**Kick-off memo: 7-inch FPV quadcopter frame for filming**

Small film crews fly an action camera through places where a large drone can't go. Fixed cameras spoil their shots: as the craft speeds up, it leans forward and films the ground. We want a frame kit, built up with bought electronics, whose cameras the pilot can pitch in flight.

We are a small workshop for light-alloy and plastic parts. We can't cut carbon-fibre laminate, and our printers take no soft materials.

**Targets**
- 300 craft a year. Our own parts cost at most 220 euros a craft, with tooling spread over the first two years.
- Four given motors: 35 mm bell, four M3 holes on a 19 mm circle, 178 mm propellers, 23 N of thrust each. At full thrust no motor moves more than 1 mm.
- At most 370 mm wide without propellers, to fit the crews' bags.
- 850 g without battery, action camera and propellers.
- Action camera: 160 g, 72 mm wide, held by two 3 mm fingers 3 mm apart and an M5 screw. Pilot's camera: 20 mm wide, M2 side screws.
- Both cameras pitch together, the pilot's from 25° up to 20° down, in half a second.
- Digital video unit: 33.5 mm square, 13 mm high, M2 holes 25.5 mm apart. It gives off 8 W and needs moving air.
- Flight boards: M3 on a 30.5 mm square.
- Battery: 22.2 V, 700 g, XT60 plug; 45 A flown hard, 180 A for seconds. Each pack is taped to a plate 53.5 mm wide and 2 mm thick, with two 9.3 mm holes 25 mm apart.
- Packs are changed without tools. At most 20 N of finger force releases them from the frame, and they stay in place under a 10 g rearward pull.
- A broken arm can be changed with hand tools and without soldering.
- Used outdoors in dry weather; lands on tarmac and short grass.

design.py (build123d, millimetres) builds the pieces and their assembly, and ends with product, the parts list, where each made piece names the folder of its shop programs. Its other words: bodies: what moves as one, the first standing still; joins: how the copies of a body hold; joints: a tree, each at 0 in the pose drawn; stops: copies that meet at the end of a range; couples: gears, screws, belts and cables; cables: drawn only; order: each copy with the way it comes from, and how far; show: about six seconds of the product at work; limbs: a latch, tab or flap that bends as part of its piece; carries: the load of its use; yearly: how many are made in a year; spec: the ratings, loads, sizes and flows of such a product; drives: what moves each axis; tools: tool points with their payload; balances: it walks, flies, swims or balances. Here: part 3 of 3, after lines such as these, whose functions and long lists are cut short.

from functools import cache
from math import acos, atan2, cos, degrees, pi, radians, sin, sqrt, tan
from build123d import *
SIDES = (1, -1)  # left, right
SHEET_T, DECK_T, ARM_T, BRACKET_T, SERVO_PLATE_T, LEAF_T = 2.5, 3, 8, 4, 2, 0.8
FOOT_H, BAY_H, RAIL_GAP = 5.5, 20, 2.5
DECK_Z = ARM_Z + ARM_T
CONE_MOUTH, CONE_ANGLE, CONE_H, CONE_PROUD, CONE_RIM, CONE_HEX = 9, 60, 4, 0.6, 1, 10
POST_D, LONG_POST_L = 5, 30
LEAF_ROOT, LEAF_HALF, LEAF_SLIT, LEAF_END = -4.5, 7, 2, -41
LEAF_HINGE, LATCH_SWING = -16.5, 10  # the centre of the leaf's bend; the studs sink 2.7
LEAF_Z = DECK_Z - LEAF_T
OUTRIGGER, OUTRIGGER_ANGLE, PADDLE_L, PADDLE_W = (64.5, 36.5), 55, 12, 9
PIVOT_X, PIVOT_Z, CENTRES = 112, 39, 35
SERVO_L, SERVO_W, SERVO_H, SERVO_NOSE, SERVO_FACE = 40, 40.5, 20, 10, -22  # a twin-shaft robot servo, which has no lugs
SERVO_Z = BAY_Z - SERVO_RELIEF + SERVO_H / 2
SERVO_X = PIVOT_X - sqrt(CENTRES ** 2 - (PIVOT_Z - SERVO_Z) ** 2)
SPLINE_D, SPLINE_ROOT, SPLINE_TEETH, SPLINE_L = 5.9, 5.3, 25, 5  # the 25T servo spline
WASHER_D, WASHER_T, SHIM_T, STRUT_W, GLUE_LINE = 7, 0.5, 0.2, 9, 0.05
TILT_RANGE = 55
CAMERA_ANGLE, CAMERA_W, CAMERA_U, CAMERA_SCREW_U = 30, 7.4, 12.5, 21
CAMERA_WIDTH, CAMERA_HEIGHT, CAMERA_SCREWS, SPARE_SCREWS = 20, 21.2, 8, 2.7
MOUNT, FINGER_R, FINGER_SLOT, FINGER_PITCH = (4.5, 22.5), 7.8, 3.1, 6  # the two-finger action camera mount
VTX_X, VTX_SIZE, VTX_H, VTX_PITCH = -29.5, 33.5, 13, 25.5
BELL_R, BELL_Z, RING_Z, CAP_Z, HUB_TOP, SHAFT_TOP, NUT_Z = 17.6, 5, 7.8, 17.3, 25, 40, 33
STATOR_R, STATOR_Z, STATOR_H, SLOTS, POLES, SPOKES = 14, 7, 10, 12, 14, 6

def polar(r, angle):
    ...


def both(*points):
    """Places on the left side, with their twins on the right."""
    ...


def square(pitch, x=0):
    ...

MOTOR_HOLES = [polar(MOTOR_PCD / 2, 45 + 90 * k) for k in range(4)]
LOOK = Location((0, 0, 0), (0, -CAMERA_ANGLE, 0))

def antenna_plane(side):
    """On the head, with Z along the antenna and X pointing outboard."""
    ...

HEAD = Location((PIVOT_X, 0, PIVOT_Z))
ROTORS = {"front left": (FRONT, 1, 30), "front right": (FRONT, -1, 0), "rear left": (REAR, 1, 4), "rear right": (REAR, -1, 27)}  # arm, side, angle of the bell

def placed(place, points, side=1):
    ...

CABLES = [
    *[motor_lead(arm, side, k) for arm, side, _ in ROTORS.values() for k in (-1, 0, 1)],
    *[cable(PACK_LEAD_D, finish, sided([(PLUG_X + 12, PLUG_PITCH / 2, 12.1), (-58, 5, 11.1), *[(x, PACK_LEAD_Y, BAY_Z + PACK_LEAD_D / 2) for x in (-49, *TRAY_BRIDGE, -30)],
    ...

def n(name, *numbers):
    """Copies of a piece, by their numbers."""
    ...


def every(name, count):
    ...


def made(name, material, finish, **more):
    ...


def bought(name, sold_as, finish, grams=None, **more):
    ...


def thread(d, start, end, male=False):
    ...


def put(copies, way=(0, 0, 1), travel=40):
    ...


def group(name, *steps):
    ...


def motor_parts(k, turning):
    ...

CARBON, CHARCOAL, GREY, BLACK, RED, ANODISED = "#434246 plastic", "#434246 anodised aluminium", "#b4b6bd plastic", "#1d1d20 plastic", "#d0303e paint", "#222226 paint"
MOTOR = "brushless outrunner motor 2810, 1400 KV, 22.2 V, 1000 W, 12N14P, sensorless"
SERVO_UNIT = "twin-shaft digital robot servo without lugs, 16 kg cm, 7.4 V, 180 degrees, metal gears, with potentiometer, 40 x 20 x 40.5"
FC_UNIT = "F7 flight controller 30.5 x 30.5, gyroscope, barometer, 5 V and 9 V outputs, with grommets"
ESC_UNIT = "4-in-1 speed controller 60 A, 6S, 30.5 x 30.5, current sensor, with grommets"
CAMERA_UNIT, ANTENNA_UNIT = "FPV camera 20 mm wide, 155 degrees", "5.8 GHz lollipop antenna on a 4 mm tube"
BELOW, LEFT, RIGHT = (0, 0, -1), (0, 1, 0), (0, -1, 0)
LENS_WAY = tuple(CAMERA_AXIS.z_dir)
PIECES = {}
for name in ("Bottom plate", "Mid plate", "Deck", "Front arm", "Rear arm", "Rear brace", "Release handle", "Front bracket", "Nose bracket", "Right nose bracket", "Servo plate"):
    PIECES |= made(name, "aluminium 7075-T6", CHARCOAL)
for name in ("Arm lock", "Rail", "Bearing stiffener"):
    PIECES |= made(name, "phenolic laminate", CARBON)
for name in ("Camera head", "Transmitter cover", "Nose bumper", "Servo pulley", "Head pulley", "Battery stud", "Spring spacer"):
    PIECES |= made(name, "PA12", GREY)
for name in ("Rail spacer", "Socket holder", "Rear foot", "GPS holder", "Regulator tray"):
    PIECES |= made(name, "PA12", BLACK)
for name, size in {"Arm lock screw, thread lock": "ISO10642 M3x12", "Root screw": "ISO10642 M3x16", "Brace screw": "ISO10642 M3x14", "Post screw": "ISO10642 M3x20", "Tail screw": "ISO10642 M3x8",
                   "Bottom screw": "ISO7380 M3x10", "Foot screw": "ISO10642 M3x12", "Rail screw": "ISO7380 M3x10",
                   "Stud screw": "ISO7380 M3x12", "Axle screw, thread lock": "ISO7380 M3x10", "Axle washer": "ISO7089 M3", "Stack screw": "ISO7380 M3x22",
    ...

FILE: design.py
for piece in (
    made("Leaf spring", "stainless spring steel 301, tensile strength 1500 MPa", "stainless steel", flexible=True),
    made("Antenna clip", "TPU", BLACK),
    made("Front foot", "TPU", BLACK),
    made("Cone washer", "aluminium 6061-T6", "aluminium", threads=[thread(3, (0, 0, -CONE_PROUD - CONE_RIM), (0, 0, CONE_H - CONE_PROUD))]),
    made("Pivot axle", "aluminium 7075-T6", "aluminium"),
    made("Pulley hub", "aluminium 6061-T6", "aluminium"),
    made("Pulley sleeve", "aluminium 7075-T6", "aluminium"),
    made("Bearing spacer", "aluminium 7075-T6", "aluminium"),
    made("Regulator board", "FR4", "green plastic"),
    bought("Nose screw", "ISO10642 M3x28", "blackened steel"),
    bought("Motor screw, thread lock", "socket cap screw M3x12 with captive washer, ISO 10644", "nickel", 1, material="bolt steel 23MnB4", threads=[thread(3, (0, 0, 0), (0, 0, WASHER_T - 12), True)]),
    bought("Spring pin", "spring pin ISO 8752 3 x 8, stainless", "stainless steel", 0.3),
    bought("Camera screw", "ISO10642 M2x4", "blackened steel"),
    bought("Cover insert", "INSERT M2x4", "brass"),
    bought("Short standoff", "knurled round aluminium standoff M3 x 20, 5 across", ANODISED, 0.7, material="aluminium 6061-T6", threads=[thread(3, (0, 0, 0), (0, 0, BAY_H))]),
    bought("Long standoff", "knurled round aluminium standoff M3 x 30, 5 across", ANODISED, 1.1, material="aluminium 6061-T6", threads=[thread(3, (0, 0, 0), (0, 0, LONG_POST_L))]),
    bought("Stack spacer", "nylon spacer 3.2 x 5.5 x 3.5", BLACK, 0.1, material="PA6"),
    bought("Handle spacer", "aluminium spacer 3.2 x 7 x 5", ANODISED, 0.4, material="aluminium 6061-T6"),
    bought("Cable grommet", "open rubber grommet, 8 hole, 4 panel, 5 bore", "black rubber", 0.2, material="rubber"),
    bought("Standoff shim", "steel shim ring 3 x 6 x 0.5", "steel", 0.08),
    bought("Bearing shim", "steel shim ring 3 x 4 x 0.2", "steel", 0.01),
    *[bought(f"Pivot bearing {part} ring", "ball bearing MR105ZZ 5 x 10 x 4", "steel", grams) for part, grams in (("inner", 0.4), ("outer", 0.8))],
    *[bought(f"Strut bearing {part} ring", "ball bearing MR63ZZ 3 x 6 x 2.5", "steel", grams) for part, grams in (("inner", 0.1), ("outer", 0.2))],
    bought("Belt", "GT2 toothed belt, 2 mm pitch, 136 long, 10 wide", "#2c2b2e rubber", 2, material="rubber"),
    bought("Servo case", SERVO_UNIT, "#34343a plastic", 56),
    bought("Servo output", SERVO_UNIT, "steel", 4, threads=[thread(3, (0, 0, -SPLINE_L), (0, 0, 6 - SPLINE_L))]),
    bought("Motor base", MOTOR, ANODISED, 4, threads=[thread(3, (x, y, 0), (x, y, 4)) for x, y in MOTOR_HOLES]),
    bought("Motor stator", MOTOR, "#46603c paint", 19),
    bought("Motor winding", MOTOR, "copper", 12),
    bought("Motor lead sleeve", MOTOR, BLACK, 0.3),
    bought("Motor bearing outer ring", MOTOR, "steel", 0.7),
    bought("Motor bearing inner ring", MOTOR, "steel", 0.3),
    bought("Motor rotor cap", MOTOR, RED, 4.4, inside="#1d1d20 paint"),
    bought("Motor rotor ring", MOTOR, "#2b2a2f paint", 10),
    bought("Motor lower ring", MOTOR, RED, 1.1),
    bought("Motor magnets", MOTOR, "nickel", 11),
    bought("Motor shaft", MOTOR, "stainless steel", 2.4, threads=[thread(5, (0, 0, SHAFT_TOP), (0, 0, NUT_Z - 4), True)]),
    bought("Motor shaft washer", MOTOR, "brass", 0.1),
    bought("Motor shaft screw", MOTOR, "blackened steel", 0.4),
    bought("Prop lock nut", "flanged nylon-insert nut DIN 6926 M5, aluminium", ANODISED, 0.8, threads=[thread(5, (0, 0, 0), (0, 0, 6.8))]),
    bought("Flight controller", FC_UNIT, "#2a2b2e plastic", 9),
    bought("Flight controller grommet", FC_UNIT, "#e0b814 rubber", 0.1, material="silicone"),
    bought("Speed controller", ESC_UNIT, BLACK, 16),
    bought("Speed controller grommet", ESC_UNIT, "#e0b814 rubber", 0.1, material="silicone"),
    bought("Solder pad", ESC_UNIT, "gold", 0.1),
    bought("Capacitor", "low-ESR electrolytic capacitor 1000 uF 35 V, 10 x 20", BLACK, 3),
    bought("Battery plug", "XT60 plug, 60 A, for a 6S 22.2 V 4.5 Ah pack", "#e0b814 plastic", 4),
    bought("Receiver", "900 MHz diversity radio receiver, 5 V", BLACK, 2),
    bought("Dipole", "900 MHz T dipole antenna", "#29282b plastic", 3.5),
    bought("GPS receiver", "GPS receiver 18 x 18 with patch antenna, 5 V", "#eadfe0 plastic", 7),
    bought("Video transmitter", "digital video transmitter 33.5 x 33.5 x 13, 9 V 8 W, metal case", "#55565b paint", 16, threads=[thread(2, (x, y, 0), (x, y, 4)) for x, y in square(VTX_PITCH)]),
    bought("Camera", CAMERA_UNIT, "#2b2b31 plastic", 14,
           threads=[thread(2, (side * CAMERA_WIDTH / 2, y, CAMERA_SCREW_U - CAMERA_U), (side * (CAMERA_WIDTH / 2 - 2.6), y, CAMERA_SCREW_U - CAMERA_U)) for side in SIDES for _, y in both((0, CAMERA_SCREWS))]),
    bought("Camera lens", CAMERA_UNIT, "#08080a paint", 2),
    bought("Antenna tube", ANTENNA_UNIT, BLACK, 2.5),
    bought("Antenna cap", ANTENNA_UNIT, "#86dbe6 plastic", 3),
    *[bought(f"{name} tape", "cloth harness tape 19 mm", "#2f2d2e fabric", 1.5, material="fabric") for name in ("Front left", "Front right", "Rear left", "Rear right")],
    *[bought(name, "cable tie 2.5 x 100", BLACK, 0.2, material="PA6") for name in ("Outer dipole tie", "Inner dipole tie", "GPS tie")],
):
    PIECES |= piece

HEAD_COPIES = ["Camera head-1", "Head pulley-1", "Head pulley screw, thread lock-1", "Pivot axle-1", "Bearing spacer-1", "Axle screw, thread lock-1", "Transmitter cover-1", "Video transmitter-1", "Camera-1",
               "Camera lens-1", "Mount insert-1", "Strut bearing inner ring-2", "Pulley washer-2", "Bearing shim-2", "Axle washer-1", *every("Transmitter screw", 4),
               *every("Camera screw", 4), *[c for name in ("Pivot bearing inner ring", "Cover insert", "Cover screw", "Antenna tube", "Antenna cap", "Antenna clip") for c in every(name, 2)]]
NUT_SEATS = ["Mid plate-1"] * 4 + ["Rear brace-1"] * 2 + ["Deck-1"] * 6 + ["Front bracket-1"] * 2
BRACKETS = ["Nose bracket-1", "Right nose bracket-1"]
TAPES = {"Front left tape-1": "Front arm-1", "Front right tape-1": "Front arm-2", "Rear left tape-1": "Rear arm-1", "Rear right tape-1": "Rear arm-2"}


def bearing(name, k):
    return [f"{name} bearing outer ring-{k}", f"{name} bearing inner ring-{k}"]


ORDER = [
    {"put": ["Bottom plate-1"]},
    put(every("Rear foot", 2), BELOW),
    put(every("Bottom screw", 4) + every("Foot screw", 2), BELOW),
    put(every("Standoff shim", 2)),
    put(every("Short standoff", 4) + every("Long standoff", 2)),
    put("Capacitor-1"),
    put(every("Stack screw", 4), BELOW),
    put(["Flight controller-1", *every("Flight controller grommet", 4)]),
    put(every("Stack spacer", 4)),  # every lead is plugged into the flight controller now, while its sockets lie open
    put(["Speed controller-1", *every("Speed controller grommet", 4), *every("Solder pad", 14)]),
    put(every("Stack nut", 4)),  # the pack's leads and those of the loose motors are soldered on now, from above
    put("Battery plug-1"),
    put("Socket holder-1"),
    put("Regulator tray-1"),
    put("Regulator board-1"),
    put(every("Board screw", 3)),
    put(every("Board nut", 3), BELOW),
    put("Servo plate-1"),
    put(["Servo case-1", "Servo output-1"]),  # it stays loose until the belt is on
    *[group(f"bracket {k}", [bracket], put(bearing("Pivot", k), way)) for k, (bracket, way) in enumerate(zip(BRACKETS, (LEFT, RIGHT)), 1)],
    group("nose", ["Nose bumper-1"], put("@bracket 2", RIGHT), put("Bearing spacer-1", LEFT), put("@bracket 1", LEFT)),
    put("@nose"),
    put("Cable grommet-1", LEFT),  # it is stretched over the video lead's free plug, which goes through the eye first
    group("mid plate", ["Mid plate-1"], put(every("Press nut", 4), BELOW), put(every("Spring pin", 6))),
    put("@mid plate"),
    group("chin", ["Front bracket-1"], put(n("Press nut", 13, 14), BELOW)),
    put("@chin", BELOW),
    put(every("Nose screw", 2)),  # 0.35 N m and no more, on thread lock, with the brackets held together against the bearing spacer
    put("Cone washer-1"),
    put("Arm lock-1"),
    *[put(f"{name} arm-{k}") for name in ("Front", "Rear") for k in (1, 2)],  # each hangs on its pin
    *[group(f"stud {k}", [f"Battery stud-{k}"], put(f"Stud insert-{k}")) for k in (1, 2)],
    group("latch", ["Leaf spring-1"], put("Spring spacer-1", BELOW), put("@stud 1"), put("@stud 2"), put(every("Handle spacer", 2), BELOW), put("Release handle-1", BELOW),
          put(every("Stud screw", 2), BELOW)),
    put("@latch"),
    group("brace", ["Rear brace-1"], put(n("Press nut", 5, 6), BELOW)),
    group("deck", ["Deck-1"], put(n("Press nut", *range(7, 13)), BELOW), put("Receiver-1", BELOW), put("@brace", BELOW), put(every("Brace screw", 2))),
    put("@deck"),  # the receiver's lead is plugged in from the left afterwards
    put(every("Root screw", 4) + every("Post screw", 4) + every("Tail screw", 2) + ["Arm lock screw, thread lock-1"]),
    put(every("Rail spacer", 2)),
    put(every("Rail", 2)),
    put(every("Rail screw", 6)),
    *[put(motor_parts(k, False) + motor_parts(k, True)) for k in (1, 2, 3, 4)],
    put(every("Motor screw, thread lock", 16), BELOW),
    put(every("Prop lock nut", 4)),
    {"put": list(TAPES), "in_place": "wound"},
    put(every("Dipole", 2), BELOW),
    {"put": every("Outer dipole tie", 2) + every("Inner dipole tie", 2), "in_place": "tied"},
    put("GPS holder-1"),
    put("GPS receiver-1"),
    {"put": every("GPS tie", 2), "in_place": "tied"},
    group("video unit", ["Transmitter cover-1"], put("Video transmitter-1"), put(every("Transmitter screw", 4), BELOW)),
    *[group(f"antenna {k}", [f"Antenna tube-{k}", f"Antenna cap-{k}"], put(f"Antenna clip-{k}", -antenna_plane(side).z_dir)) for k, side in enumerate(SIDES, 1)],
    group("head", ["Camera head-1"], put("Head pulley-1", RIGHT), put("Mount insert-1", RIGHT), put(every("Cover insert", 2), BELOW), put(["Camera-1", "Camera lens-1"], LENS_WAY),
          put(n("Camera screw", 1, 2), LEFT), put(n("Camera screw", 3, 4), RIGHT), put("@video unit", BELOW), put(every("Cover screw", 2), BELOW),
          *[put(f"@antenna {k}", antenna_plane(side).z_dir) for k, side in enumerate(SIDES, 1)]),
    put("@head", travel=60),
    put("Pivot axle-1", RIGHT, 60),
    group("axle screw", ["Axle screw, thread lock-1"], put("Axle washer-1", RIGHT)),
    put("@axle screw", LEFT),
    group("small pulley", ["Servo pulley-1"], put("Pulley hub-1", LEFT), put("Pulley sleeve-1", RIGHT)),
    put("@small pulley", RIGHT),
    put("Belt-1", RIGHT),  # with the servo slid forward; it is pushed back as the strut's screws are started
    *[group(f"pulley screw {k}", [f"{name} pulley screw, thread lock-1"], put(f"Pulley washer-{k}", LEFT), put(f"Bearing shim-{k}", LEFT)) for k, name in ((1, "Servo"), (2, "Head"))],
    group("strut", ["Bearing stiffener-1"], *[put(bearing("Strut", k), RIGHT) for k in (1, 2)], *[put(f"@pulley screw {k}", RIGHT) for k in (1, 2)]),
    put("@strut", RIGHT),
    put(every("Servo screw", 3), LEFT),  # these lock the servo where the strut has set it
    *[put(f"Front foot-{k}", (*polar(1, side * OUTRIGGER_ANGLE), 0), 20) for k, side in enumerate(SIDES, 1)],
]

SPIN = dict(zip(ROTORS, (-1, 1, 1, -1)))  # neighbours turn against each other


def spun(angle):
    return {f"{name} rotor": way * angle for name, way in SPIN.items()}


product = {
    "name": "Tilt 7 cinematic FPV quadcopter",
    "yearly": 300,
    "pieces": PIECES,
    "bodies": {
        "frame": ["Bottom plate-1"],
        "head": HEAD_COPIES,
        "servo shaft": ["Servo output-1", "Servo pulley-1", "Pulley hub-1", "Pulley sleeve-1", "Servo pulley screw, thread lock-1", "Strut bearing inner ring-1", "Pulley washer-1", "Bearing shim-1"],
        **{f"{name} bell": motor_parts(k, True) + [f"Prop lock nut-{k}"] for k, name in enumerate(ROTORS, 1)},
    },
    "joins": [
        *[[f"Press nut-{k}", seat, "press"] for k, seat in enumerate(NUT_SEATS, 1)],
        *[[f"Pivot bearing outer ring-{k}", bracket, "press"] for k, bracket in enumerate(BRACKETS, 1)],
        # the inserts are knurled and melted in, and each antenna comes as one piece
        *[[f"{a}-{k}", f"{b}-{k}", "press"] for a, b in (("Stud insert", "Battery stud"), ("Antenna cap", "Antenna tube")) for k in (1, 2)],
        *[[copy, "Camera head-1", "press"] for copy in ["Mount insert-1", *every("Cover insert", 2)]],
        *[[f"Antenna clip-{k}", other, "press"] for k in (1, 2) for other in ("Camera head-1", f"Antenna tube-{k}")],
        *[[foot, "Bottom plate-1", "snap"] for foot in every("Front foot", 2)],
        *[[tape, arm, "glue"] for tape, arm in TAPES.items()],
        *[[f"{name} dipole tie-{k}", other, "tie"] for name in ("Outer", "Inner") for k in (1, 2) for other in (f"Dipole-{k}", list(TAPES)[k + 1])],
        *[[tie, other, "tie"] for tie in every("GPS tie", 2) for other in ("GPS holder-1", "Front left tape-1")],
        *[[pin, "Mid plate-1", "press"] for pin in every("Spring pin", 6)],
        ["Pulley hub-1", "Servo pulley-1", "glue"],  # epoxy takes up the hexagon's play
        ["Pulley sleeve-1", "Servo pulley-1", "glue"],
        ["Head pulley-1", "Camera head-1", "glue"],  # the dogs carry the torque, and epoxy takes up their play
        *[[outer, "Bearing stiffener-1", "glue"] for outer in every("Strut bearing outer ring", 2)],
        ["Spring spacer-1", "Leaf spring-1", "glue"],  # it holds the latch on its pins until the deck is on
        ["GPS receiver-1", "GPS holder-1", "glue"],  # double-sided tape
        ["Receiver-1", "Deck-1", "glue"],  # double-sided tape
        *[["Capacitor-1", pad, "solder"] for pad in n("Solder pad", 13, 14)],
        ["Capacitor-1", "Bottom plate-1", "glue"],  # a bead of silicone
    ],
    "joints": [
        {"name": "tilt", "type": "hinge", "on": "frame", "moves": "head", "at": [PIVOT_X, 0, PIVOT_Z], "axis": [0, 1, 0], "range": [0, TILT_RANGE]},
        {"name": "servo", "type": "hinge", "on": "frame", "moves": "servo shaft", "at": [SERVO_X, SERVO_FACE, SERVO_Z], "axis": [0, 1, 0]},
        *[{"name": f"{name} rotor", "type": "hinge", "on": "frame", "moves": f"{name} bell", "at": [arm[0], side * arm[1], DECK_Z + STATOR_Z], "axis": [0, 0, 1]}
          for name, (arm, side, _) in ROTORS.items()],
    ],
    "couples": [{"follows": "servo", "drive": "tilt", "between": ["Servo pulley-1", "Head pulley-1"], "belt": "Belt-1"}],
    "stops": [{"joint": "battery latch", "at": LATCH_SWING, "between": ["Release handle-1", "Socket holder-1"]}],

    "limbs": [{"name": "battery latch", "of": "Leaf spring-1", "box": [[LEAF_END - 1, -20, -1], [LEAF_HINGE, 20, LEAF_T + 1]], "at": [LEAF_HINGE, 0, LEAF_Z + LEAF_T / 2], "axis": [0, -1, 0],
               "range": [0, LATCH_SWING], "with": ["Release handle-1", *[c for name in ("Handle spacer", "Battery stud", "Stud insert", "Stud screw") for c in every(name, 2)]]}],
    "drives": [
        # 1.57 N m at stall and 375 degrees a second, through 30 to 36 teeth; a third of stall is taken as lasting
        {"joint": "tilt", "by": ["Servo case-1", "Servo output-1"], "rated": 0.6, "peak": 1.8, "speed": 310},
        # 6.8 mN m an ampere: 25 A lasting, 45 A in bursts
        *[{"joint": f"{name} rotor", "by": [f"Motor stator-{k}", f"Motor magnets-{k}"], "rated": 0.17, "peak": 0.3, "speed": 186000} for k, name in enumerate(ROTORS, 1)],
    ],
    "tools": [{"on": "Camera head-1", "at": list(placed(HEAD * LOOK, [(MOUNT[0], 0, MOUNT[1])])[0]), "payload_kg": 0.16}],
    "carries": [{"on": ["Deck-1"], "newtons": 7}],  # the battery
    "balances": True,
    "cables": CABLES,
    "order": ORDER,
    "show": [
        {"move": {"battery latch": LATCH_SWING}, "seconds": 0.5},
        {"move": {"battery latch": 0}, "seconds": 0.4},
        {"move": spun(720), "seconds": 1, "steady": True},
        {"move": {**spun(2160), "tilt": TILT_RANGE}, "seconds": 1.6},
        {"move": {**spun(3240), "tilt": CAMERA_ANGLE}, "seconds": 1.2},
        {"move": {**spun(4320), "tilt": 0}, "seconds": 1.3},
    ],
    "spec": {"grams": 850, "volts": 22.2, "use": "outdoor", "mates": [["Mount insert-1", "M5"], *[[shaft, "M5"] for shaft in every("Motor shaft", 4)]],
             "loads": [{"on": base, "newtons": 23, "way": [0, 0, 1]} for base in every("Motor base", 4)]},  # each propeller's full thrust
}
